Lorry and tractor workshops need a replacement starter solenoid for 24 V pre-engaged starters. When the driver turns the key, it pulls the starter's shift lever to mesh the pinion, and only then switches the motor on. The lever is hard to reach, so the fitter must hook the pulling end onto it first and bring the body up afterwards. If the pinion jams in mesh, opening the key must still cut the motor.

It sells as an inexpensive spare, so cost matters a great deal. We make 50,000 a year. As a starter-parts firm we machine, press, wind coils, mould plastics and assemble, and can call on forges, die casters, sintering firms, platers, and spring, rubber and fastener makers.

The terminal end meets spray, oil and road salt, from −30 to 80 °C. The lever end is inside the drive housing, which is also the electrical return.

| Interface | Given |
|---|---|
| Locating recess | 54 mm, up to 3 mm deep; its floor is the mounting face, with a 34 mm clear hole |
| Screws | three M5, equally spaced on a 46.5 mm circle, entering 5 to 7 mm |
| Lever tip | 4.5 mm wide, 5.5 to 8 mm deep along the axis; far side 63 mm from the mounting face at rest |
| Terminals | M10 battery, M10 motor (toward the lowest screw), M4 key switch |

| Target | Limit |
|---|---|
| Pull on lever at start, 16 V, coil at 20 °C | at least 100 N |
| Lever travel | at least 11 mm |
| Travel before motor is switched on | at least 10 mm |
| Key current at 24 V, 20 °C | 40 A pulling, 8 A holding |
| Motor current | 500 A for 30 s |
| Contact wear allowed | 1 mm |
| M10 nuts | 15 Nm, full thread on 3 mm cable lugs |
| Body diameter | 66 mm |
| Length behind mounting face | 105 mm |
| Mass | 1.35 kg |

---

**Pull hard, then hold gently**

The brief asks for two different magnets. At the start the air gap is widest and the battery may be down to 16 V, yet the lever needs 100 N. Once the plunger is home the gap is closed and little current is needed, but it may flow for 30 s. I choose a stroke of 13 mm, above the 11 mm asked, so that there is room for switching at the end.

One winding is the cheapest idea. To respect 8 A while holding it needs 3 ohm. Filling a coil space 34 mm long between diameters of 32.6 and 52.7 mm, that is about 545 turns, or 2,900 ampere-turns at 16 V. By the plain gap formula, a 29 mm plunger at 13 mm then feels about 21 N, less than its own return spring. One winding loses.

So I use two, both fed from the key terminal. The pull-in winding has 264 turns of 0.9 mm wire: 33.4 m, 0.9 ohm, 27 A. It returns through the motor terminal, so when the main contacts close, both its ends are at battery voltage and it switches itself off. The hold-in winding has 264 turns of 0.45 mm wire: 41.7 m, 4.5 ohm, 5.3 A, returning to the case. The equal turns matter at release. With the key open, current runs from the motor stud backwards through one winding and forwards through the other, and the fields cancel.

A flat pole is simplest to turn, but with these windings the gap formula gives only 79 N at 16 V, less 25 N of return spring. Using the full 40 A of key current would bring 97 N net, still short, and would need thicker wire. Growing the body to 66 mm for it costs about 1.2 × (66/60)² = 1.45 kg, over the limit. I put a cone on the pole instead, 20 mm tapering to 14 mm over 6 mm, with a matching hollow in the plunger. It shortens the gap early in the stroke. I estimate 155 N at 16 V, 290 N at 24 V and 700 N seated, all to be tested.

**The iron circuit**

The plunger is 29 mm across with a 13 mm well for the return spring, which leaves 528 mm² of iron. The case, 60 mm outside and 53.5 mm inside, has 579 mm². The core's disc, 5 mm thick, offers π × 29 × 5 = 455 mm² where it leaves the pole, so it is the narrowest place. I accept that to save length. All three are low-carbon steel, annealed after forming.

The plunger must not rub on the steel around it, or side pull makes it stick. It runs in a 0.4 mm brass tube with 0.2 mm of play. A 9 mm boss on the case lengthens the ring through which flux enters the plunger.

**Switching late, and always letting go**

A contact bridge fixed to the plunger would save a pin. Its gap would have to be 11.5 mm, and the solenoid about 104 mm long, which just fits. But a plunger tied to the contacts through the core cannot come out, and the fitter needs it out to hook it on. So the contacts ride on a separate brass pin in the core.

The floor of the plunger's well meets this pin after 9 mm. The next 2.5 mm close the contact gap, so the motor comes on at 11.5 mm. The last 1.5 mm compress the contact spring to 46 N and are the reserve for wear. An opening spring pushes the pin back, with 26 N as the contacts part. Seated, the return, opening and contact springs push with 77 + 37 + 46 = 160 N, against an estimated 430 N from the hold-in winding at 24 V and 20 °C. At 16 V with the coil at 80 °C, the square of the current would leave only about 430 × (16/24)² / 1.24² = 125 N. But 430 N means about 1.7 T in the core's disc, which is near saturation, so the force should fall less than that; to be tested. If it falls below 160 N, the hold-in winding needs thicker wire, within the 8 A, and a bobbin with room for it.

The link is glass-filled nylon with a 5 mm slot for the lever. A spring outside it presses a steel retainer against the lever, with 37 N on an 8 mm tip, and takes up play. If the pinion jams, the plunger must still back out 4 mm to open the contacts fully. There the return spring gives 61 N and the lever spring resists with 44 N, which leaves 17 N against friction and remanence.

The bridge is 3 mm copper. Beside its centre hole it has (18 − 8) × 3 = 30 mm², so 500 A is 17 A/mm² and heats it by about 1.4 K a second, or 42 K in 30 s. The pin is at case potential, so a phenolic bush and washer insulate the bridge from it.

**Making 50,000 a year cheaply**

A case turned from bar would start as 1.5 kg of steel and end as 0.3 kg. I have it cold extruded as a cup and turn only the fits. That suits a 7 mm floor, thick enough for the M5 threads, and a thinner wall. The mouth steps down to a 1 mm lip that can be crimped. Core and plunger are cold forged, with their hollows along the axis, then turned; the plunger is also ground.

Pin and studs are headed from wire. Bridge, link washer, solder lugs and retainer are stamped. Link and bobbin are injection moulded in glass-filled nylon. The cap is phenolic, compression moulded with 1° of draft, because it sits under tight nuts beside hot copper. Nuts, washers, clip, O-rings, rivets, the M4 screw and the wave washer are standard bought parts.

I could let the crimped cap hold the core as well, but then every blow of the plunger would go through brittle phenolic. Instead the core is pressed onto a step in the case and the steel is staked over its edge all round. The crimp only holds the cap.

**Terminals and sealing**

The M10 studs are copper, with 14 mm square heads that sit in sockets and serve as the fixed contacts. At 15 Nm a stud pulls with about 15 / (0.2 × 0.010) = 7.5 kN. The head bears on 112 mm² of cap, at 67 MPa. The thread carries 7,500 / 58 = 129 MPa, so the studs must keep their cold-worked hardness. Two pegs on the cap enter holes in the core and take the torque. An O-ring seals each stud, a flat gasket the crimp, and solder the rivets through which the leads leave; varnish seals round the rivets and the M4 screw. A barrier between the studs stands 7.4 mm above the higher cable-lug seat.

**Order of assembly**

The sleeve goes into the bobbin, the windings and tape are wound on, and the core is added; the ground lead is welded to it. This group is pressed into the case over a wave washer that takes up the coil's tolerance. A pip on the bobbin finds a hole in the floor and sets the terminals' angle. The core is staked. The pin follows with its spring, bush, bridge, insulating washer and clip, then the opening spring. The cap, complete with studs, seals, lugs and gasket, is threaded over the leads, crimped and soldered. The link and its washer go into the plunger's nose, whose rim is rolled over; the lever spring and retainer follow. The plunger goes in last, over its return spring, before the cable nuts.

**Check against the brief**

- Pull at the start: about 155 − 25 = 130 N, an estimate; to be tested. With the coil at 80 °C I expect only about 75 N at 16 V.
- Lever travel: met, 13 mm. Motor switched on: met, at 11.5 mm.
- Key current: met, 32 A pulling and 5.3 A holding.
- 500 A for 30 s: the bridge's bulk goes from 80 to about 135 °C, as hot copper resists a third more, and phenolic stands about 150 °C; contact heating to be tested.
- Wear: met at nominal sizes, as 1.5 mm of overtravel less 1 mm leaves 0.5 mm. Whether the tolerances from plunger to studs fit in that has to be worked out.
- 15 Nm: to be tested on cap and studs. Full thread on 3 mm lugs: met. The last 2.5 mm of each stud is a lead-in for the O-ring, so a shank of 27.5 mm would give the 8.4 mm nut only 8.3 mm of thread on the battery stud and 7.7 on the motor stud. I make both shanks 28.5 mm, which offers 9.3 and 8.7 mm.
- Diameter: met, 60 mm. Length: met, 95 mm to the stud ends. Mass: met, about 1.2 kg.
- Hooking on first: met, the plunger draws right out.
- Interfaces: met at nominal sizes, with a 33 mm boss, M5 through a 7 mm floor and the slot's end at 63 mm. Step and recess are both 54 mm, so the step's clearance must still be set. The slot clears the lever tip by 0.5 mm.
- Jammed pinion: the springs have 17 N to spare before friction; to be tested. If the plunger sticks, the lever spring must be softer.
- Spray, salt and temperature: to be tested. In 30 s the hold-in winding makes 3.8 kJ, about 40 K spread over all the copper. I expect it to reach about 130 °C in a hot engine.
- Cost: not costed. Suppliers' prices and our own times have to be added up before release.

Some weak spots remain. If the contacts fail to close while the key is held, the pull-in winding burns and can start a fire. Protection against this is missed. Before release the coil needs a thermal fuse between terminal 50 and both windings. It must carry their 32 A, stay whole at the 130 °C expected in use and open before the nylon bobbin melts at about 220 °C. Its type and its place have to be worked out, and a trial made with the contacts blocked. The model doesn't have this fuse yet. There is no boot, so the plunger relies on the drive housing for shelter. The motor lug's 0.6 mm strap must bend to take up scatter between its two seats. The leads are threaded by hand, and several nuts sit too near a wall for a robot's spindle. The mould gates on bobbin and link must be trimmed flush, as they run close to case and plunger.

design.py (build123d, millimetres) builds the pieces and their assembly, and ends with product, the parts list, where each made piece names the folder of its shop programs. Its other words: bodies: what moves as one, the first standing still; joins: how the copies of a body hold; joints: a tree, each at 0 in the pose drawn; flexible: thin and springy; stops: copies that meet at the end of a range; followers: pushed along until they touch; springs: their two ends; cables: drawn only; order: each copy with the way it comes from, and how far; show: about six seconds of the product at work; stands: false if it is held, hung or bolted down; mounted: what a wall, door or bench holds; set: formed after fitting; part_of: the larger machine; in_place: wound, tied or threaded where it sits; yearly: how many are made in a year; spec: the ratings, loads, sizes and flows of such a product.

FILE: design.py
"""Starter solenoid, 24 V. Each piece has its z along the solenoid, toward the terminals, and its x up; sizes named _Z run from the mounting face."""
import math
from collections import namedtuple

from build123d import *


# Case
CASE_D, CASE_EDGE = 60, 1.5
STEP_D, STEP_H = 54, 3  # centres the solenoid in the starter's drive housing
BOSS_D, BOSS_H, BOSS_MOUTH = 33, 9, 0.6
BREAK = 0.4  # chamfers and roots of turned steps
MOUNT_PCD, MOUNT_THREAD, MOUNT_SINK = 46.5, 5, 6.2  # ISO M5 for the starter's screws, which enter 5 to 7
MOUNT_ANGLES = (60, 180, 300)
CASE_BORE, END_WALL, FLOOR_R = 53.5, 7, 0.6
WAVE_SEAT_D, WAVE_SEAT_Z = 40, 6.1  # recess that centres the wave washer
PIP_X, PIP_HOLE, PIP_DEPTH = MOUNT_PCD / 2, 3, 5  # takes the bobbin's pip, which sets the terminals' angle to the mounting holes
SEAT_D, SEAT_Z = 57, 46  # step for the core
LIP_BORE, SEAT_LEAD_IN = 58, 1  # the core passes the lip freely
CRIMP_Z, CRIMP_R, CRIMP_ANGLE = 54.5, 7, 45  # end of the lip
LIP_T = (CASE_D - LIP_BORE) / 2
PRESS = 0.05  # interference of the core in the case before plating

# Guide sleeve
SLEEVE_D, SLEEVE_T = 30, 0.4  # tube as drawn
SLEEVE_BORE = SLEEVE_D - 2 * SLEEVE_T
SLEEVE_Z = BOSS_MOUTH - BOSS_H
SLEEVE_L, FLARE = SEAT_Z - SLEEVE_Z, 1.2  # the flared end is trapped between bobbin and core
BOSS_BORE = SLEEVE_D + 0.12  # slip fit on the drawn tube

# Core
CORE_D, CORE_T = SEAT_D + PRESS, 5
POLE_D, POLE_H = SLEEVE_BORE - 0.2, 8
CONE_D, CONE_TIP_D, CONE_H = 20, 14, 6
RECESS_D, RECESS_DEPTH, GUIDE_D = 13, 11, 5
LEAD_X, LEAD_Y, LEAD_HOLE = -10, 18, 6
LEADS = [(LEAD_X, LEAD_Y), (LEAD_X, -LEAD_Y)]  # to terminal 50, to the motor stud
KEY_X, KEY_Y, KEY_HOLE, KEY_H = 12.5, 14.5, 8, 4  # the cap's pegs take the torque of the cable nuts
KEYS = [(KEY_X, KEY_Y), (KEY_X, -KEY_Y)]
CORE_BACK_Z = SEAT_Z + CORE_T
CORE_EDGE, STAKE = 0.8, 0.7  # the mouth of the seat is staked all round into the core's chamfer, and takes the plunger's blow
STAKE_Z = CORE_BACK_Z - CORE_EDGE + STAKE

# Travel
STROKE, CONTACT_GAP, OVERTRAVEL = 13, 2.5, 1.5
SET_IN = 6
LEVER_T = 8  # the lever's end, clamped between the slot's end and the retainer
SEATED = SET_IN + STROKE
PIN_TRAVEL = CONTACT_GAP + OVERTRAVEL

# Plunger, from the shoulder of its nose
PLUNGER_D, PLUNGER_Z = SLEEVE_BORE - 0.2, -40
NOSE_D, NOSE_TAPER = 27, 2
RIM_D, RIM_BORE, RIM_H, RIM_R = 24.4, 20.2, 2.7, 1.4
PLUNGER_L = SEAT_Z - POLE_H - SEATED - PLUNGER_Z
DRAWN_OUT = PLUNGER_Z + PLUNGER_L + BOSS_H
LEAD_IN, LEAD_IN_ANGLE = 3, 20  # finds the sleeve when the case is slid over the hooked plunger
WELL_D, WELL_DEPTH = 13, 31  # takes the return spring; its floor pushes the switch pin
CONE_PLAY = 0.4  # the flat pole faces meet, not the cones
PLAY = 0.2  # on the diameter of moulded and punched pieces

# Link, its washer, and the spring retainer
LINK_D, LINK_L, LINK_NECK, LINK_FLATS, LINK_END_R = 13.6, 33, 11, 9, 4
LINK_FLANGE_D, LINK_FLANGE_T, LINK_CORE_D, LINK_CORE_DEPTH = 19, 3, 6.5, 12
SLOT_W, SLOT_L, SLOT_END = 5, 16, 29  # takes the starter's shift lever
LINK_ROLL = -15
WASHER_D, WASHER_T, WASHER_GAP = 22, 1.5, 0.2  # it bears on the link's flange, clear of the plunger's step
RETAINER_W, RETAINER_T, RETAINER_SPAN, RETAINER_H, RETAINER_R = 4.6, 1, 20, 7, 3.5
RETAINER_Z = PLUNGER_Z - SLOT_END
DRAFT = 0.5

# Coil
WAVE_D, WAVE_BORE, WAVE_T, WAVE_H = 39.6, 33.2, 0.5, 1.9
BOBBIN_Z = WAVE_SEAT_Z + WAVE_H
BOBBIN_L = SEAT_Z - BOBBIN_Z
BOBBIN_D, BARREL_D, FRONT_CHEEK, REAR_CHEEK = 53, 32.6, 1.5, 2.5
BOBBIN_BORE = SLEEVE_D + 0.3
PIP_H = 5.8  # enters the case before the press fit grips
CHIMNEY_D, CHIMNEY_BORE, CHIMNEY_H = LEAD_HOLE - 2 * PLAY, 2.6, 6
LEAD_GROOVE, LEAD_GROOVE_W, LEAD_GROOVE_L, LEAD_GROOVE_Y = 1.2, 3.6, 14, 21.4
COIL_Z, COIL_L = BOBBIN_Z + FRONT_CHEEK, BOBBIN_L - FRONT_CHEEK - REAR_CHEEK
TURNS = 264
PULL_WIRE, PULL_ENAMELLED, PULL_LAYERS = 0.9, 0.96, 8  # IEC 60317 grade 1; 0.9 ohm, 27 A
HOLD_WIRE, HOLD_ENAMELLED, HOLD_LAYERS = 0.45, 0.49, 4  # 4.5 ohm, 5.3 A; holds the seated plunger with about 430 N
PULL_OPEN, PULL_SEATED = 290, 700  # N of both windings at 24 V, at the ends of the stroke; about 155 N open at 16 V
TAPE_T = 0.2  # between the windings, and round them
PULL_D = BARREL_D + 2 * PULL_LAYERS * PULL_ENAMELLED
BED_D = PULL_D + 2 * TAPE_T
HOLD_D = BED_D + 2 * HOLD_LAYERS * HOLD_ENAMELLED
WRAP_D = HOLD_D + 2 * TAPE_T

# Cap, from its gasket face
GASKET_D, GASKET_BORE, GASKET_T, GASKET_SQUEEZE = 53.4, 47.4, 1.5, 0.3
LAND_D, LAND_H = SEAT_D - 2 * PLAY, GASKET_T - GASKET_SQUEEZE  # the rim round the gasket stands on the core, straight under the crimp
CAP_Z = CORE_BACK_Z + LAND_H
CAP_D, CAP_H, TOWER_W, TOWER_R, CAP_DRAFT = 53.4, 18.5, 24, 2, 1
CAP_FLANGE_D = LIP_BORE - 0.3
DECK_H, DECK_T, PAD_L, PAD_W, LEAD_ROOM_END = 9.6, 3.6, 13, 14, 8
CHAMBER_D, CHAMBER_W, CHAMBER_H = 47.4, 18.8, 9.5
BARRIER_T, BARRIER_H = 4, 15  # stands between the two cable lugs and their lock washers
BARRIER_L, BARRIER_Y = 32, -4.5  # it runs out over the deck on the cables' side, away from terminal 50
SPRING_POCKET_D, SPRING_POCKET_H = 10.2, 17

# Terminals: ISO M10 for battery (30) and motor (45), ISO M4 for the key switch (50)
STUD_X, STUD_D = 14, 10
STUD_L, STUD_AF, STUD_HEAD, STUD_HEAD_R = 28.5, 14, 8, 1  # the square head bears on 110 mm2
STUD_POINT = 2.5  # lead-in for the O-ring, from the thread's root
STUD_SEAT = 14  # in the cap
STUD_SHANK = CAP_H - STUD_SEAT
SEAL_CORD, SEAL_SEAT_D, SEAL_SEAT_H = 1.5, 12.4, 2.3  # O-ring on each stud's plain shank, under the washer, squeezed 20%
SEAL_LEAD_IN, SEAL_ANGLE = 1, 20  # ISO 3601-2; the seat's mouth is wider than the free ring
STUDS = [(STUD_X, 0), (-STUD_X, 0)]
CONTROL_X, CONTROL_D, CONTROL_L, CONTROL_AF, CONTROL_HEAD = 2, 4, 12, 7, 2.8
LUG_T, LUG_W, CONTROL_LUG_W, MOTOR_LUG_W = 0.6, 6, 8, 18
CONTROL_LUG_HOLE, MOTOR_LUG_HOLE = 4.5, 11
LUG_LEG_Y = TOWER_W / 2 + 0.4
RIVET_D, RIVET_WALL, RIVET_HEAD, RIVET_HOLE = 3, 0.5, 4.5, 3.1
PLAIN_M10, LOCK_M10, LOCK_M4 = (20, 10.5, 2), (18.1, 10.2, 2.2), (7.6, 4.1, 0.9)  # washers: outside, bore, thickness
THIN_M10, NUT_M10, THIN_M4, NUT_M4 = (10, 16, 5), (10, 16, 8.4), (4, 7, 2), (4, 7, 3.2)  # nuts: thread, flats, height

# Switch
BRIDGE_L, BRIDGE_W, BRIDGE_T, BRIDGE_TIP_W, BRIDGE_WAIST, BRIDGE_R = 41, 18, 3, 12, 22, 2
BRIDGE_Z = CAP_Z + STUD_SEAT - STUD_HEAD - CONTACT_GAP - BRIDGE_T
BUSH_D, BUSH_FLANGE_D, BUSH_FLANGE_T, INSULATOR_T = 7.8, 11.4, 1.5, 2
BUSH_LAP = 0.6  # the bush's neck passes the bridge and enters the insulating washer
BUSH_NECK = BRIDGE_T + BUSH_LAP
PIN_D, PIN_SHANK_D, COLLAR_D, COLLAR_T = 5, GUIDE_D - 0.1, 10, 2
BUSH_BORE = PIN_D + PLAY
CLIP_D, CLIP_GROOVE_D, CLIP_T = 9, 4, 0.7  # DIN 6799, for shafts of 5 to 7
CLIP_Z = BRIDGE_Z + BRIDGE_T + INSULATOR_T
PIN_Z = CORE_BACK_Z - RECESS_DEPTH
WELL_FLOOR_Z = PLUNGER_Z + PLUNGER_L - WELL_DEPTH
PIN_FRONT = PIN_Z - (WELL_FLOOR_Z + SEATED - PIN_TRAVEL)
GROOVE_AT, GROOVE_W = CLIP_Z - PIN_Z - 0.05, CLIP_T + 0.05
PIN_REAR = CLIP_Z - PIN_Z + 3

# Springs; front and rear are the places of their seats
Spring = namedtuple("Spring", "wire outside coils free front rear")
NEST = 1.9  # the lever spring's last turn lies in the retainer's bends
LEVER_SPRING = Spring(1.3, 17.2, 4, 37, RETAINER_Z + RETAINER_T + NEST, PLUNGER_Z - WASHER_T)  # 37 N on the lever, more than the return spring at rest
RETURN_SPRING = Spring(1.5, 12, 11, 44.1, WELL_FLOOR_Z, SEAT_Z - POLE_H - CONE_H)  # 25 to 77 N over the stroke
CONTACT_SPRING = Spring(1.1, 8.4, 3, 11.3, PIN_Z + COLLAR_T, BRIDGE_Z - BUSH_FLANGE_T)  # 46 N on the closed contacts
OPENING_SPRING = Spring(1, 8.8, 3, 12, CLIP_Z + CLIP_T, CAP_Z + SPRING_POCKET_H)  # 26 N as the contacts part, 37 N seated

UP = (Align.CENTER, Align.CENTER, Align.MIN)
DOWN = (Align.CENTER, Align.CENTER, Align.MAX)


def lean(height, angle=DRAFT):
    return height * math.tan(math.radians(angle))


def corners(sketch, *points):
    return [sketch.vertices().sort_by_distance((*point, 0))[0] for point in points]


def make_ring(outside, bore, height):
    with BuildPart() as ring:
        Cylinder(outside / 2, height, align=UP)
        Hole(bore / 2)
    return ring.part


def make_case(open_lip=0):
    """With open_lip, the lip stands straight and that long, as before staking and crimping."""
    top, bore, seat, lip = CRIMP_Z + open_lip, BOSS_BORE / 2, SEAT_D / 2, LIP_BORE / 2
    staked = [(lip, STAKE_Z), (seat - STAKE, STAKE_Z), (seat, STAKE_Z - STAKE)]
    ledge = [(lip, STAKE_Z + SEAT_LEAD_IN), (seat, STAKE_Z)] if open_lip else staked
    with BuildPart() as case:
        with BuildSketch(Plane.XZ) as section:
            Polygon((bore, -BOSS_H), (BOSS_D / 2, -BOSS_H), (BOSS_D / 2, 0), (STEP_D / 2, 0), (STEP_D / 2, STEP_H),
                    (CASE_D / 2, STEP_H), (CASE_D / 2, top), (lip, top), *ledge, (seat, SEAT_Z), (CASE_BORE / 2, SEAT_Z), (CASE_BORE / 2, END_WALL),
                    (WAVE_SEAT_D / 2, END_WALL), (WAVE_SEAT_D / 2, WAVE_SEAT_Z), (bore, WAVE_SEAT_Z), align=None)
            chamfer(corners(section, (BOSS_D / 2, -BOSS_H), (STEP_D / 2, 0), (bore, WAVE_SEAT_Z)), BREAK)
            chamfer(corners(section, (bore, -BOSS_H)), BOSS_MOUTH)
            fillet(corners(section, (BOSS_D / 2, 0), (STEP_D / 2, STEP_H), (seat, SEAT_Z)), BREAK)
            fillet(corners(section, (CASE_D / 2, STEP_H)), CASE_EDGE)
            fillet(corners(section, (CASE_BORE / 2, END_WALL)), FLOOR_R)
            if not open_lip:
                with BuildLine():
                    CenterArc((lip - CRIMP_R, CRIMP_Z), CRIMP_R + LIP_T / 2, 0, CRIMP_ANGLE)
                trace(line_width=LIP_T)
        revolve(axis=Axis.Z)
        with Locations(*[Rot(0, 0, angle) * Pos(MOUNT_PCD / 2, 0) * Rot(180, 0, 0) for angle in MOUNT_ANGLES]):
            CounterSinkHole(MOUNT_THREAD / 2, MOUNT_SINK / 2, END_WALL + 1, 90)
        with Locations((PIP_X, 0, END_WALL)):
            Hole(PIP_HOLE / 2, PIP_DEPTH)
    return case.part


def make_guide_sleeve():
    bore, outside, end = SLEEVE_BORE / 2, SLEEVE_D / 2, SLEEVE_T * math.sqrt(2)
    with BuildPart() as sleeve:
        with BuildSketch(Plane.XZ):
            Polygon((bore, 0), (outside, 0), (outside, SLEEVE_L - FLARE), (outside + FLARE, SLEEVE_L), (outside + FLARE - end, SLEEVE_L),
                    (bore, SLEEVE_L - FLARE + end - SLEEVE_T), align=None)
        revolve(axis=Axis.Z)
    return sleeve.part


def make_core():
    tip, floor = -POLE_H - CONE_H, CORE_T - RECESS_DEPTH
    with BuildPart() as core:
        with BuildSketch(Plane.XZ) as section:
            Polygon((0, tip), (CONE_TIP_D / 2, tip), (CONE_D / 2, -POLE_H), (POLE_D / 2, -POLE_H), (POLE_D / 2, 0), (CORE_D / 2, 0),
                    (CORE_D / 2, CORE_T), (RECESS_D / 2, CORE_T), (RECESS_D / 2, floor), (0, floor), align=None)
            chamfer(corners(section, (POLE_D / 2, -POLE_H), (CORE_D / 2, 0)), BREAK)
            chamfer(corners(section, (CORE_D / 2, CORE_T)), CORE_EDGE)
            fillet(corners(section, (POLE_D / 2, 0), (RECESS_D / 2, floor)), BREAK)
        revolve(axis=Axis.Z)
        Hole(GUIDE_D / 2)
        with Locations(*LEADS):
            Hole(LEAD_HOLE / 2)
        with Locations(*KEYS):
            Hole(KEY_HOLE / 2)
    return core.part


def make_plunger(open_rim=0):
    """With open_rim, the rim stands straight and that high, as before it is rolled over the link washer."""
    seat, pocket, cone_floor = (WASHER_D + PLAY) / 2, (LINK_FLANGE_D + PLAY) / 2, PLUNGER_L - CONE_H - CONE_PLAY
    rolled = [(seat, -WASHER_T), (RIM_BORE / 2, -WASHER_T), (RIM_BORE / 2, -RIM_H), (RIM_D / 2, -RIM_H)]
    rim = [(seat, -open_rim), (RIM_D / 2, -open_rim)] if open_rim else rolled
    with BuildPart() as plunger:
        with BuildSketch(Plane.XZ) as section:
            Polygon((0, LINK_FLANGE_T), (pocket, LINK_FLANGE_T), (pocket, WASHER_GAP), (seat, WASHER_GAP), *rim, (RIM_D / 2, 0), (NOSE_D / 2, 0),
                    (PLUNGER_D / 2, NOSE_TAPER), (PLUNGER_D / 2, PLUNGER_L - LEAD_IN), (PLUNGER_D / 2 - lean(LEAD_IN, LEAD_IN_ANGLE), PLUNGER_L),
                    ((CONE_D + 2 * CONE_PLAY) / 2, PLUNGER_L), ((CONE_TIP_D + CONE_PLAY) / 2, cone_floor), (WELL_D / 2, cone_floor),
                    (WELL_D / 2, PLUNGER_L - WELL_DEPTH), (0, PLUNGER_L - WELL_DEPTH), align=None)
            fillet(corners(section, (RIM_D / 2, 0)), BREAK)
            if not open_rim:
                fillet(corners(section, (RIM_D / 2, -RIM_H)), RIM_R)
                fillet(corners(section, (RIM_BORE / 2, -RIM_H)), BREAK)
        revolve(axis=Axis.Z)
    return plunger.part


def link_outside():
    with BuildPart() as body:
        Cone(LINK_D / 2 - lean(LINK_L), LINK_D / 2, LINK_L, align=DOWN)
        fillet(body.edges().sort_by(Axis.Z)[0], LINK_END_R / 2)
        with BuildSketch(Plane.XZ) as side:
            tip = LINK_FLATS / 2 - lean(LINK_L - LINK_NECK)
            Polygon((0, 0), (0, -LINK_L), (tip, -LINK_L), (LINK_FLATS / 2, -LINK_NECK), (LINK_D, -LINK_NECK), (LINK_D, 0), align=None)
            fillet(corners(side, (tip, -LINK_L)), LINK_END_R)
            fillet(corners(side, (LINK_FLATS / 2, -LINK_NECK)), 1)
            mirror(about=Plane.YZ)
        extrude(amount=LINK_D, both=True, mode=Mode.INTERSECT)
        Cylinder(LINK_FLANGE_D / 2, LINK_FLANGE_T, align=UP)
    return body.part


def link_slot():
    with BuildPart() as slot:
        with BuildSketch(Plane.YZ):
            with Locations((0, SLOT_L / 2 - SLOT_END)):
                RectangleRounded(SLOT_W, SLOT_L, (SLOT_W - RETAINER_W) / 2)
        extrude(amount=LINK_D / 2, taper=-DRAFT)
        mirror(about=Plane.YZ)
    return slot.part


def make_link():
    with BuildPart() as link:
        add(link_outside())
        add(link_slot(), mode=Mode.SUBTRACT)
        with Locations((0, 0, LINK_FLANGE_T)):
            Cone(LINK_CORE_D / 2 - lean(LINK_CORE_DEPTH, 1), LINK_CORE_D / 2, LINK_CORE_DEPTH, align=DOWN, mode=Mode.SUBTRACT)
    return link.part


def make_link_washer():
    return make_ring(WASHER_D, LINK_D + PLAY, WASHER_T)


def make_spring_retainer():
    with BuildPart() as retainer:
        with BuildSketch(Plane.XZ) as side:
            Rectangle(RETAINER_SPAN, RETAINER_H, align=(Align.CENTER, Align.MIN))
            fillet(side.vertices().group_by(Axis.Y)[0], RETAINER_R + RETAINER_T)
            with Locations((0, RETAINER_T + RETAINER_H)):
                RectangleRounded(RETAINER_SPAN - 2 * RETAINER_T, 2 * RETAINER_H, RETAINER_R, mode=Mode.SUBTRACT)
        extrude(amount=RETAINER_W / 2, both=True)
    return retainer.part


def make_bobbin():
    bore, barrel, rim, rear = BOBBIN_BORE / 2, BARREL_D / 2, BOBBIN_D / 2, BOBBIN_L - REAR_CHEEK
    mouth, slope, flare, pip = bore + lean(BOBBIN_L / 2), lean(rim - barrel, 2.5), SLEEVE_D / 2 + FLARE, (PIP_HOLE - PLAY) / 2
    with BuildPart() as bobbin:
        with BuildSketch(Plane.XZ) as section:
            Polygon((mouth, 0), (rim, 0), (rim, FRONT_CHEEK - slope), (barrel, FRONT_CHEEK), (barrel, rear), (rim, rear + slope),
                    (rim, BOBBIN_L), (flare, BOBBIN_L), (mouth, BOBBIN_L - flare + mouth), (bore, BOBBIN_L / 2), align=None)
            fillet(corners(section, (barrel, FRONT_CHEEK), (barrel, rear)), BREAK)
        revolve(axis=Axis.Z)
        with Locations((PIP_X, 0)):
            Cone(pip - lean(PIP_H, 2), pip, PIP_H, align=DOWN)
        with Locations(*[(x, y, BOBBIN_L) for x, y in LEADS]):  # chimneys take the leads through the core and key the bobbin
            Cone(CHIMNEY_D / 2, CHIMNEY_D / 2 - lean(CHIMNEY_H, 1), CHIMNEY_H, align=UP)
            Hole(CHIMNEY_BORE / 2, CHIMNEY_H)
        with Locations(*[(x, math.copysign(LEAD_GROOVE_Y, y), rear) for x, y in LEADS]):  # grooves take the leads past the layers
            Box(LEAD_GROOVE_W, LEAD_GROOVE_L, 2 * LEAD_GROOVE, mode=Mode.SUBTRACT)
    return bobbin.part


def make_pull_in_winding():
    with BuildPart() as winding:
        add(make_ring(PULL_D, BARREL_D, COIL_L))
        fillet(winding.edges().filter_by(GeomType.CIRCLE), PULL_WIRE / 2)
    return winding.part


def make_hold_in_winding():
    return make_ring(HOLD_D, BED_D, COIL_L)


def make_switch_pin():
    with BuildPart() as pin:
        Cylinder(PIN_SHANK_D / 2, PIN_FRONT, align=DOWN)
        Cylinder(PIN_D / 2, PIN_REAR, align=UP)
        Cylinder(COLLAR_D / 2, COLLAR_T, align=UP)
        ends = pin.edges().filter_by(GeomType.CIRCLE).sort_by(Axis.Z)
        chamfer([ends[0], ends[-1]], BREAK)
        with Locations((0, 0, GROOVE_AT)):
            add(make_ring(COLLAR_D, CLIP_GROOVE_D, GROOVE_W), mode=Mode.SUBTRACT)
    return pin.part


def bush_neck():
    return Solid.make_cone(BUSH_D / 2, BUSH_D / 2 - lean(BUSH_NECK, CAP_DRAFT), BUSH_NECK)


def make_bridge_bush():
    with BuildPart() as bush:
        Cylinder(BUSH_FLANGE_D / 2, BUSH_FLANGE_T, align=DOWN)
        add(bush_neck())
        with BuildSketch(Plane.XY.offset(BUSH_NECK)):
            Circle(BUSH_BORE / 2)
        extrude(amount=-BUSH_NECK - BUSH_FLANGE_T, taper=-CAP_DRAFT, mode=Mode.SUBTRACT)
    return bush.part


def bridge_outline():
    end = [(BRIDGE_WAIST / 2, -BRIDGE_W / 2), (BRIDGE_L / 2, -BRIDGE_TIP_W / 2), (BRIDGE_L / 2, BRIDGE_TIP_W / 2), (BRIDGE_WAIST / 2, BRIDGE_W / 2)]
    return end + [(-x, -y) for x, y in end]

def make_contact_bridge():
    with BuildPart() as bridge:
        with BuildSketch() as plan:
            Polygon(*bridge_outline(), align=None)
            fillet(plan.vertices(), BRIDGE_R)
        extrude(amount=BRIDGE_T)
        Hole((BUSH_D + PLAY) / 2)
    return bridge.part


def make_insulating_washer():
    with BuildPart() as washer:
        add(make_ring(BUSH_FLANGE_D, BUSH_BORE, INSULATOR_T))
        Cylinder((BUSH_D + PLAY) / 2, BUSH_LAP + PLAY, align=UP, mode=Mode.SUBTRACT)
    return washer.part

def make_gasket():
    return make_ring(GASKET_D, GASKET_BORE, GASKET_T)


def cap_plan(diameter, width, radius):
    """A band across a disc."""
    with BuildSketch() as plan:
        Circle(diameter / 2)
        Rectangle(2 * diameter, width, mode=Mode.INTERSECT)
        fillet([v for v in plan.vertices() if abs(v.Y) > 1], radius)
    return plan.sketch


def cap_outside():
    flange, edge = CAP_FLANGE_D / 2, CAP_FLANGE_D / 2 - 0.05
    straight, shoulder = (CRIMP_Z - CAP_Z + math.sqrt(CRIMP_R**2 - (CRIMP_R - LIP_BORE / 2 + r) ** 2) for r in (edge, CAP_D / 2))
    deck_r = CAP_D / 2 - lean(DECK_H - shoulder, CAP_DRAFT)
    seat = SEAL_SEAT_D / 2
    with BuildPart() as body:
        with BuildSketch(Plane.XZ):
            with BuildLine():
                Polyline((CAP_D / 2, shoulder), (deck_r, DECK_H), (0, DECK_H), (0, 0), (flange, 0), (edge, straight))
                RadiusArc((edge, straight), (CAP_D / 2, shoulder), -CRIMP_R)  # the case's lip closes over this shoulder
            make_face()
        revolve(axis=Axis.Z)
        with BuildSketch(Plane.XY.offset(DECK_H)):
            add(cap_plan(CAP_D - BREAK, TOWER_W, TOWER_R))
        extrude(amount=CAP_H - DECK_H, taper=CAP_DRAFT)
        with Locations(*[(x, y, CAP_H) for x, y in STUDS]):
            Hole(seat, SEAL_SEAT_H)
            Cone(seat, seat + lean(SEAL_LEAD_IN, SEAL_ANGLE), SEAL_LEAD_IN, align=DOWN, mode=Mode.SUBTRACT)
        rims = body.edges().group_by(Axis.Z)
        fillet(rims[-1] + rims[-2], BREAK)  # the tower's top and both edges of the lead-ins
        with BuildSketch(Plane.XY.offset(DECK_H)):
            with Locations((0, BARRIER_Y)):
                RectangleRounded(BARRIER_T, BARRIER_L, 1)
        extrude(amount=CAP_H - DECK_H + BARRIER_H, taper=CAP_DRAFT)
    return body.part


def make_cap():
    under_deck = DECK_H - DECK_T
    with BuildPart() as cap:
        add(cap_outside())
        extrude(cap_plan(CHAMBER_D, CHAMBER_W, 1), CHAMBER_H, taper=CAP_DRAFT, mode=Mode.SUBTRACT)  # its walls guide the bridge
        with BuildSketch() as lead_rooms:
            Circle(CHAMBER_D / 2)
            Rectangle(CAP_D, TOWER_W, mode=Mode.SUBTRACT)
            split(bisect_by=Plane.YZ.offset(LEAD_ROOM_END), keep=Keep.BOTTOM)
            fillet(lead_rooms.vertices(), 1.5)
        extrude(amount=under_deck, taper=CAP_DRAFT, mode=Mode.SUBTRACT)
        with Locations((0, 0, -LAND_H)):
            add(make_ring(LAND_D, GASKET_D, LAND_H))
        with Locations(*KEYS):
            Cone(KEY_HOLE / 2 - PLAY - lean(KEY_H, CAP_DRAFT), KEY_HOLE / 2 - PLAY, KEY_H, align=DOWN)
        with Locations((CONTROL_X, LEAD_Y, under_deck)):  # pad round the control screw's head
            Box(PAD_L, PAD_W, CONTROL_HEAD, align=DOWN)
        with BuildSketch(Plane.XY.offset(under_deck)):
            with Locations((CONTROL_X, LEAD_Y)):
                RegularPolygon((CONTROL_AF + PLAY) / 2, 6, major_radius=False)
        extrude(amount=-CONTROL_HEAD, mode=Mode.SUBTRACT)
        with BuildSketch(Plane.XY.offset(CHAMBER_H)):  # sockets keep the studs from turning
            with Locations(*STUDS):
                RectangleRounded(STUD_AF + 1.5 * PLAY, STUD_AF + 1.5 * PLAY, STUD_HEAD_R)
        extrude(amount=STUD_SEAT - CHAMBER_H, taper=CAP_DRAFT, mode=Mode.SUBTRACT)
        with BuildSketch(Plane.XY.offset(CHAMBER_H)):
            Circle(SPRING_POCKET_D / 2)
        extrude(amount=SPRING_POCKET_H - CHAMBER_H, taper=CAP_DRAFT, mode=Mode.SUBTRACT)
        with BuildSketch(Plane.XY.offset(CAP_H - SEAL_SEAT_H)):
            with Locations(*STUDS):
                Circle((STUD_D + PLAY) / 2)
        extrude(amount=SEAL_SEAT_H - STUD_SHANK, taper=-CAP_DRAFT, mode=Mode.SUBTRACT)
        with BuildSketch(Plane.XY.offset(DECK_H)):
            with Locations(*LEADS):
                Circle(RIVET_HOLE / 2)
            with Locations((CONTROL_X, LEAD_Y)):
                Circle((CONTROL_D + PLAY) / 2)
        extrude(amount=-DECK_T, taper=-CAP_DRAFT, mode=Mode.SUBTRACT)
    return cap.part


def make_main_stud():
    with BuildPart() as stud:
        Cylinder(STUD_D / 2, STUD_L, align=UP)
        tip = stud.faces().sort_by(Axis.Z)[-1]
        chamfer(tip.edges(), lean(STUD_POINT, SEAL_ANGLE), STUD_POINT, reference=tip)
        fillet(stud.edges().sort_by(Axis.Z)[-1], BREAK)
        with BuildSketch():  # the head is the fixed contact
            RectangleRounded(STUD_AF, STUD_AF, STUD_HEAD_R)
        extrude(amount=-STUD_HEAD)
    return stud.part


def make_control_lug():
    reach = LEAD_X - CONTROL_X
    with BuildPart() as lug:
        with BuildSketch():
            with Locations((reach / 2, 0)):
                RectangleRounded(CONTROL_LUG_W - reach, CONTROL_LUG_W, LUG_W / 2)
        extrude(amount=LUG_T)
        Hole(CONTROL_LUG_HOLE / 2)
        with Locations((reach, 0)):
            Hole(RIVET_HOLE / 2)
    return lug.part


def motor_lug_outline(reach):
    """Corners and their radii: the pad round the stud, and a strap to the rivet at -reach."""
    pad, left, end = MOTOR_LUG_W / 2, LEAD_X + STUD_X - LUG_W / 2, -reach - LUG_W / 2
    return [(pad, pad, 5), (-pad, pad, 5), (-pad, -pad, 5), (left, -pad, 0.5), (left, end, 2), (left + LUG_W, end, 2), (left + LUG_W, -pad, 0.5), (pad, -pad, 1)]


def make_motor_lug():
    leg, foot = -LUG_LEG_Y, DECK_H - CAP_H
    with BuildPart() as lug:
        with BuildSketch(Plane.YZ) as side:
            Polygon((CAP_D, 0), (CAP_D, LUG_T), (leg - LUG_T, LUG_T), (leg - LUG_T, foot + LUG_T), (-CAP_D, foot + LUG_T),
                    (-CAP_D, foot), (leg, foot), (leg, 0), align=None)
            fillet(corners(side, (leg, 0), (leg - LUG_T, foot + LUG_T)), LUG_T)
            fillet(corners(side, (leg, foot), (leg - LUG_T, LUG_T)), 2 * LUG_T)
        extrude(amount=MOTOR_LUG_W, both=True)
        with BuildSketch() as plan:
            outline = motor_lug_outline(LEAD_Y)
            Polygon(*[(x, y) for x, y, _ in outline], align=None)
            for x, y, radius in outline:
                fillet(corners(plan, (x, y)), radius)
        extrude(amount=CAP_H, both=True, mode=Mode.INTERSECT)
        Hole(MOTOR_LUG_HOLE / 2)
        with Locations((LEAD_X + STUD_X, -LEAD_Y)):
            Hole(RIVET_HOLE / 2)
    return lug.part


def make_spring(spring):
    return make_ring(spring.outside, spring.outside - 2 * spring.wire, spring.rear - spring.front)


def make_wave_washer():
    wave, turns = (WAVE_H - WAVE_T) / 2, [math.radians(a) for a in range(0, 360, 10)]
    rims = [Edge.make_spline([(d / 2 * math.cos(a), d / 2 * math.sin(a), wave + wave * math.cos(3 * a)) for a in turns], periodic=True)
            for d in (WAVE_BORE, WAVE_D)]
    with BuildPart() as washer:
        extrude(Face.make_surface_from_curves(*rims), amount=WAVE_T, dir=(0, 0, 1))
    return washer.part


def hexagon(flats, height):
    with BuildPart() as body:
        Cylinder(0.6 * flats, height, align=UP)
        chamfer(body.edges().sort_by(Axis.Z)[0], 0.1 * flats, 0.06 * flats, reference=body.faces().sort_by(Axis.Z)[0])
        chamfer(body.edges().sort_by(Axis.Z)[-1], 0.1 * flats, 0.06 * flats, reference=body.faces().sort_by(Axis.Z)[-1])
        with BuildSketch():
            RegularPolygon(flats / 2, 6, major_radius=False)
        extrude(amount=height, mode=Mode.INTERSECT)
    return body.part


def make_nut(thread, flats, height):
    with BuildPart() as nut:
        add(hexagon(flats, height))
        Hole(thread / 2)
    return nut.part


def make_control_screw():
    with BuildPart() as screw:
        add(hexagon(CONTROL_AF, CONTROL_HEAD))
        Cylinder(CONTROL_D / 2, CONTROL_L, align=DOWN)
    return screw.part


def make_lock_washer(outside, bore, thickness):
    with BuildPart() as washer:
        add(make_ring(outside, bore, thickness))
        with Locations(Location((-outside / 2, 0, thickness / 2), (30, 0, 0))):
            Box(outside, thickness / 4, 4 * thickness, mode=Mode.SUBTRACT)
    return washer.part


def make_clip():
    with BuildPart() as clip:
        add(make_ring(CLIP_D, CLIP_GROOVE_D, CLIP_T))
        with Locations((CLIP_D / 2, 0)):
            Box(CLIP_D, 0.82 * CLIP_GROOVE_D, CLIP_T, align=UP, mode=Mode.SUBTRACT)
    return clip.part


def make_stud_seal():
    with BuildPart() as seal:
        Torus((STUD_D + SEAL_CORD) / 2, SEAL_CORD / 2)
    return seal.part


def make_rivet():
    grip = DECK_T + LUG_T
    with BuildPart() as rivet:
        with Locations((0, 0, 0), (0, 0, -grip - RIVET_WALL)):  # flange and rolled end
            Cylinder(RIVET_HEAD / 2, RIVET_WALL, align=UP)
        Cylinder(RIVET_D / 2, grip, align=DOWN)
        Hole(RIVET_D / 2 - RIVET_WALL)
    return rivet.part


AXIS = Plane((0, 0, CASE_D / 2), x_dir=(0, 0, 1), z_dir=(0, 1, 0)).location
DECK_Z = CAP_Z + DECK_H
STACKS = [(STUD_X, CAP_Z + CAP_H), (-STUD_X, CAP_Z + CAP_H + LUG_T)]  # where the washers and nuts of each stud begin


def at(z, x=0, y=0, turn=0):
    return AXIS * Location((x, y, z), (0, 0, turn))


def point(z, x=0, y=0):
    return list(at(z, x, y).position)


if __name__ == "__main__":
    stud, rivet, washer, lock_washer = make_main_stud(), make_rivet(), make_ring(*PLAIN_M10), make_lock_washer(*LOCK_M10)
    thin_nut, nut, seal = make_nut(*THIN_M10), make_nut(*NUT_M10), make_stud_seal()
    assembly = Compound(children=[
        at(0) * make_case(),  # Case-1
        at(SLEEVE_Z) * make_guide_sleeve(),  # Guide sleeve-1
        at(WAVE_SEAT_Z) * make_wave_washer(),  # Wave washer-1
        at(BOBBIN_Z) * make_bobbin(),  # Bobbin-1
        at(COIL_Z) * make_pull_in_winding(),  # Pull-in winding-1
        at(COIL_Z) * make_ring(BED_D, PULL_D, COIL_L),  # Layer tape-1
        at(COIL_Z) * make_hold_in_winding(),  # Hold-in winding-1
        at(COIL_Z) * make_ring(WRAP_D, HOLD_D, COIL_L),  # Coil wrap-1
        at(SEAT_Z) * make_core(),  # Core-1
        at(PIN_Z) * make_switch_pin(),  # Switch pin-1
        at(CONTACT_SPRING.front) * make_spring(CONTACT_SPRING),  # Contact spring-1
        at(BRIDGE_Z) * make_bridge_bush(),  # Bridge bush-1
        at(BRIDGE_Z) * make_contact_bridge(),  # Contact bridge-1
        at(BRIDGE_Z + BRIDGE_T) * make_insulating_washer(),  # Insulating washer-1
        at(CLIP_Z) * make_clip(),  # Clip-1
        at(OPENING_SPRING.front) * make_spring(OPENING_SPRING),  # Opening spring-1
        at(CORE_BACK_Z) * make_gasket(),  # Gasket-1
        at(CAP_Z) * make_cap(),  # Cap-1
        *[at(CAP_Z + STUD_SEAT, x, y) * stud for x, y in STUDS],  # Main stud
        *[at(CAP_Z + CAP_H - SEAL_SEAT_H + SEAL_CORD / 2, x, y) * seal for x, y in STUDS],  # Stud seal
        at(CAP_Z + CAP_H, -STUD_X) * make_motor_lug(),  # Motor lug-1
        *[at(z, x) * washer for x, z in STACKS],  # Stud washer
        *[at(z + PLAIN_M10[2], x) * thin_nut for x, z in STACKS],  # Retaining nut
        *[at(z + PLAIN_M10[2] + THIN_M10[2], x) * lock_washer for x, z in STACKS],  # Lock washer
        *[at(z + PLAIN_M10[2] + THIN_M10[2] + LOCK_M10[2], x) * nut for x, z in STACKS],  # Cable nut
        at(DECK_Z, CONTROL_X, LEAD_Y) * make_control_lug(),  # Control lug-1
        *[at(DECK_Z + LUG_T, x, y) * rivet for x, y in LEADS],  # Rivet
        at(DECK_Z - DECK_T, CONTROL_X, LEAD_Y) * Rot(180, 0, 0) * make_control_screw(),  # Control screw-1
        at(DECK_Z + LUG_T, CONTROL_X, LEAD_Y) * make_nut(*THIN_M4),  # Control retaining nut-1
        at(DECK_Z + LUG_T + THIN_M4[2], CONTROL_X, LEAD_Y) * make_lock_washer(*LOCK_M4),  # Control lock washer-1
        at(DECK_Z + LUG_T + THIN_M4[2] + LOCK_M4[2], CONTROL_X, LEAD_Y) * make_nut(*NUT_M4),  # Control cable nut-1
        at(RETURN_SPRING.front) * make_spring(RETURN_SPRING),  # Return spring-1
        at(PLUNGER_Z) * make_plunger(),  # Plunger-1
        at(PLUNGER_Z, turn=LINK_ROLL) * make_link(),  # Link-1
        at(PLUNGER_Z - WASHER_T) * make_link_washer(),  # Link washer-1
        at(LEVER_SPRING.front) * make_spring(LEVER_SPRING),  # Lever spring-1
        at(RETAINER_Z, turn=LINK_ROLL) * make_spring_retainer(),  # Spring retainer-1
    ])

TAPE = {"bought": "polyester insulating tape, 34 mm wide", "material": "PET", "finish": "#e0c84a plastic", "grams": 1.4}
REAR, FRONT = [0, 1, 0], [0, -1, 0]
ACROSS = [math.sin(math.radians(LINK_ROLL)), 0, math.cos(math.radians(LINK_ROLL))]  # through the link's slot


def made(folder, material, finish, **more):
    return {"folder": folder, "material": material, "finish": finish, **more}


def slide(name, on, moves, z, low, high, **more):
    return {"name": name, "type": "slide", "on": on, "moves": moves, "at": point(z), "axis": REAR, "range": [low, high], **more}


def seated(copy, spring, front_body, rear_body):
    return {"copy": copy, "from": [front_body, point(spring.front)], "to": [rear_body, point(spring.rear)]}


def put(way, travel, *copies):
    return {"put": list(copies), "from": way, "travel": travel}


def lead(wire, layer_d, side, shift, end):
    """From a winding along the bobbin's groove and up its chimney, to the points of its end."""
    x, groove = LEAD_X + shift, COIL_Z + COIL_L + LEAD_GROOVE / 2
    y = math.sqrt((layer_d / 2) ** 2 - x**2)
    way = [(point(groove - 1, x, side * y), REAR), (point(groove, x, side * (y + LEAD_Y) / 2), [-side, 0, 0]),
           (point(SEAT_Z, x, side * LEAD_Y), REAR), (point(SEAT_Z + CHIMNEY_H, x, side * LEAD_Y), REAR), *end]
    return {"d": wire, "finish": "copper", "through": [["frame", *spot] for spot in way]}


def soldered_lead(wire, layer_d, side, shift):
    """It ends in a rivet, which the solder fills and joins to its lug."""
    return lead(wire, layer_d, side, shift, [(point(DECK_Z + LUG_T, LEAD_X + shift, side * LEAD_Y), REAR)])


product = {
    "name": "Starter solenoid 24 V",
    "yearly": 50000,
    "pieces": {
        "Case": made("case", "cold-heading steel C10C", "zinc steel", set=True),  # case, core and plunger are annealed after forming
        "Guide sleeve": made("guide_sleeve", "brass C260", "brass", set=True),
        "Bobbin": made("bobbin", "PA6-GF30", "#d6cd9e plastic"),
        "Core": made("core", "cold-heading steel C10C", "zinc steel"),
        "Plunger": made("plunger", "cold-heading steel C10C", "nickel", set=True),
        "Link": made("link", "PA6-GF30", "#d6cd9e plastic"),
        "Link washer": made("link_washer", "steel DC01", "zinc steel"),
        "Spring retainer": made("spring_retainer", "structural steel S355", "zinc steel"),
        "Lever spring": made("lever_spring", "spring steel", "blackened steel"),
        "Return spring": made("return_spring", "spring steel", "blackened steel"),
        "Contact spring": made("contact_spring", "spring steel", "blackened steel"),
        "Opening spring": made("opening_spring", "spring steel", "blackened steel"),
        "Switch pin": made("switch_pin", "brass C260", "brass"),
        "Bridge bush": made("bridge_bush", "bakelite", "#4a2c1c plastic"),
        "Contact bridge": made("contact_bridge", "copper", "copper"),
        "Insulating washer": made("insulating_washer", "bakelite", "#4a2c1c plastic"),
        "Gasket": made("gasket", "rubber NBR", "black rubber"),
        "Cap": made("cap", "bakelite", "#2e2e30 plastic"),
        "Main stud": made("main_stud", "copper", "copper"),
        "Motor lug": made("motor_lug", "brass C260", "tinned"),
        "Control lug": made("control_lug", "brass C260", "tinned"),
        "Pull-in winding": made("pull_in_winding", "copper", "copper"),  # class 200 enamelled wire, for 30 s of cranking
        "Hold-in winding": made("hold_in_winding", "copper", "copper"),  # class 200 enamelled wire, for 30 s of cranking
        "Layer tape": TAPE,
        "Coil wrap": TAPE,
        "Wave washer": {"bought": "wave spring washer for bearing 6203, 39.6 x 33.2 x 0.5, 70 N", "material": "spring steel", "finish": "bright steel", "grams": 1.4, "flexible": True},
        "Clip": {"bought": "DIN6799 4"},
        "Rivet": {"bought": "tubular rivet 3 x 0.5 x 6, DIN 7340, brass, grips 4.2", "material": "brass C260", "finish": "brass", "grams": 0.25, "set": True},
        "Stud seal": {"bought": "ORING 10x1.5", "material": "rubber FKM"},
        "Stud washer": {"bought": "ISO7089 M10"},
        "Retaining nut": {"bought": "ISO4035 M10"},
        "Lock washer": {"bought": "spring lock washer M10, DIN 127 B, 10.2 x 18.1 x 2.2", "material": "spring steel", "finish": "blackened steel", "grams": 2.6},
        "Cable nut": {"bought": "ISO4032 M10"},
        "Control screw": {"bought": "ISO4017 M4x12"},
        "Control retaining nut": {"bought": "ISO4035 M4"},
        "Control lock washer": {"bought": "spring lock washer M4, DIN 127 B, 4.1 x 7.6 x 0.9", "material": "spring steel", "finish": "blackened steel", "grams": 0.2},
        "Control cable nut": {"bought": "ISO4032 M4"},
    },
    "bodies": {
        "frame": ["Case-1"],
        "plunger": ["Plunger-1", "Link-1", "Link washer-1", "Lever spring-1", "Return spring-1"],
        "retainer": ["Spring retainer-1"],
        "pin": ["Switch pin-1", "Clip-1", "Contact spring-1", "Opening spring-1"],
        "bridge": ["Contact bridge-1", "Bridge bush-1", "Insulating washer-1"],
    },
    "joins": [
        ["Guide sleeve-1", "Bobbin-1", "stake"],  # flared into the bobbin's countersink
        ["Core-1", "Case-1", "press"], ["Case-1", "Core-1", "stake"], ["Case-1", "Cap-1", "crimp"],
        ["Pull-in winding-1", "Bobbin-1", "linked"], ["Layer tape-1", "Pull-in winding-1", "linked"],
        ["Hold-in winding-1", "Layer tape-1", "linked"], ["Coil wrap-1", "Hold-in winding-1", "linked"],
        ["Plunger-1", "Link washer-1", "stake"], ["Rivet-1", "Cap-1", "stake"], ["Rivet-2", "Cap-1", "stake"],
        ["Plunger-1", "Link-1", "stake"],  # the rolled rim clamps the link's flange through the washer
        ["Control screw-1", "Cap-1", "glue"],  # sealing varnish, also round the rivets; the nut holds the screw
    ],
    "joints": [
        slide("pull", "frame", "plunger", 0, -DRAWN_OUT, SEATED, comes_out=True),  # on the starter its lever stops it at SET_IN
        slide("switch", "frame", "pin", PIN_Z, 0, PIN_TRAVEL),
        slide("overtravel", "pin", "bridge", BRIDGE_Z, -OVERTRAVEL, 0),
        slide("lever play", "plunger", "retainer", RETAINER_Z, 0, SLOT_L - RETAINER_T),
    ],
    "stops": [
        {"joint": "pull", "at": SEATED, "between": ["Plunger-1", "Core-1"]},
        {"joint": "switch", "at": 0, "between": ["Switch pin-1", "Core-1"]},
        {"joint": "overtravel", "at": 0, "between": ["Insulating washer-1", "Clip-1"]},
        {"joint": "lever play", "at": 0, "between": ["Spring retainer-1", "Link-1"]},
        {"joint": "lever play", "at": SLOT_L - RETAINER_T, "between": ["Spring retainer-1", "Link-1"]},
    ],
    "followers": [
        {"joint": "switch", "between": ["Switch pin-1", "Plunger-1"], "toward": -1},
        {"joint": "overtravel", "between": ["Contact bridge-1", "Main stud-1"], "toward": 1},  # it meets both studs
    ],
    "springs": [
        seated("Return spring-1", RETURN_SPRING, "plunger", "frame"),  # it only rests on its seats, and leaves the core when the plunger is drawn out
        seated("Lever spring-1", LEVER_SPRING, "retainer", "plunger"),
        seated("Contact spring-1", CONTACT_SPRING, "pin", "bridge"),
        seated("Opening spring-1", OPENING_SPRING, "pin", "frame"),
    ],

    "cables": [
        soldered_lead(PULL_WIRE, BARREL_D + 3 * PULL_WIRE, 1, 0.5),  # pull-in winding to terminal 50
        soldered_lead(PULL_WIRE, PULL_D - PULL_WIRE, -1, -0.5),  # pull-in winding to the motor stud
        soldered_lead(HOLD_WIRE, BED_D + HOLD_WIRE, 1, -0.7),  # hold-in winding to terminal 50
        lead(HOLD_WIRE, HOLD_D - HOLD_WIRE, -1, 0.7,  # hold-in winding to ground, welded to the core
             [(point(CORE_BACK_Z + 3, LEAD_X / 2, -LEAD_Y), [0, 0, 1]), (point(CORE_BACK_Z, 0, -LEAD_Y), FRONT)]),
    ],

    "order": [
        {"group": "coil", "steps": [
            {"put": ["Bobbin-1"]}, put(FRONT, 60, "Guide sleeve-1"),
            *[{"put": [copy], "in_place": "wound"} for copy in ("Pull-in winding-1", "Layer tape-1", "Hold-in winding-1", "Coil wrap-1")],
            put(REAR, 30, "Core-1")]},
        {"group": "switch", "steps": [
            {"put": ["Switch pin-1"]},
            *[put(REAR, 25, copy) for copy in ("Contact spring-1", "Bridge bush-1", "Contact bridge-1", "Insulating washer-1")],
            put([0, 0, -1], 15, "Clip-1")]},
        {"group": "cap", "steps": [
            {"put": ["Cap-1"]}, put(FRONT, 45, "Main stud-1", "Main stud-2", "Control screw-1"), put(REAR, 30, "Stud seal-1", "Stud seal-2"),  # greased, over a thimble
            put(REAR, 35, "Motor lug-1", "Control lug-1"), put(REAR, 35, "Rivet-1", "Rivet-2"), put(REAR, 30, "Stud washer-1", "Stud washer-2"),
            put(REAR, 30, "Retaining nut-1", "Retaining nut-2", "Control retaining nut-1"), put(FRONT, 15, "Gasket-1")]},
        {"group": "plunger", "steps": [
            {"put": ["Plunger-1"]}, put(FRONT, 15, "Link-1"), put(FRONT, 40, "Link washer-1"), put(FRONT, 40, "Lever spring-1"),
            put(ACROSS, 25, "Spring retainer-1")]},
        {"put": ["Case-1"]}, put(REAR, 60, "Wave washer-1"), put(REAR, 75, "@coil"), put(REAR, 60, "@switch"),
        put(REAR, 20, "Opening spring-1"), put(REAR, 30, "@cap"),
        put(FRONT, 50, "Return spring-1"), put(FRONT, 45, "@plunger"),
        put(REAR, 30, "Lock washer-1", "Lock washer-2", "Control lock washer-1"), put(REAR, 30, "Cable nut-1", "Cable nut-2", "Control cable nut-1"),
    ],
    "show": [
        {"move": {"pull": SET_IN, "lever play": LEVER_T}, "seconds": 1.2},
        {"move": {"pull": SEATED}, "seconds": 1}, {"move": {"pull": SEATED}, "seconds": 1.6}, {"move": {"pull": SET_IN}, "seconds": 1},
        {"move": {"pull": 0, "lever play": 0}, "seconds": 1.2},
    ],
    "stands": False, "mounted": ["Case-1"], "part_of": "starter motor",
    "spec": {"volts": 24, "grams": 1205, "size": [CASE_D, None, CASE_D],
             "mates": [["Case-1", "M5"], ["Case-1", f"PCD {MOUNT_PCD}"], ["Main stud-1", "M10"], ["Main stud-2", "M10"], ["Control screw-1", "M4"]],
             "work": [{"drive": "pull", "by": "motor", "out": "switch", "travel": PIN_TRAVEL, "newtons": 83, "rated": PULL_OPEN}],  # by the magnet
             "loads": [{"on": "Link-1", "newtons": PULL_SEATED, "way": FRONT, "at": point(RETAINER_Z)}]},
}
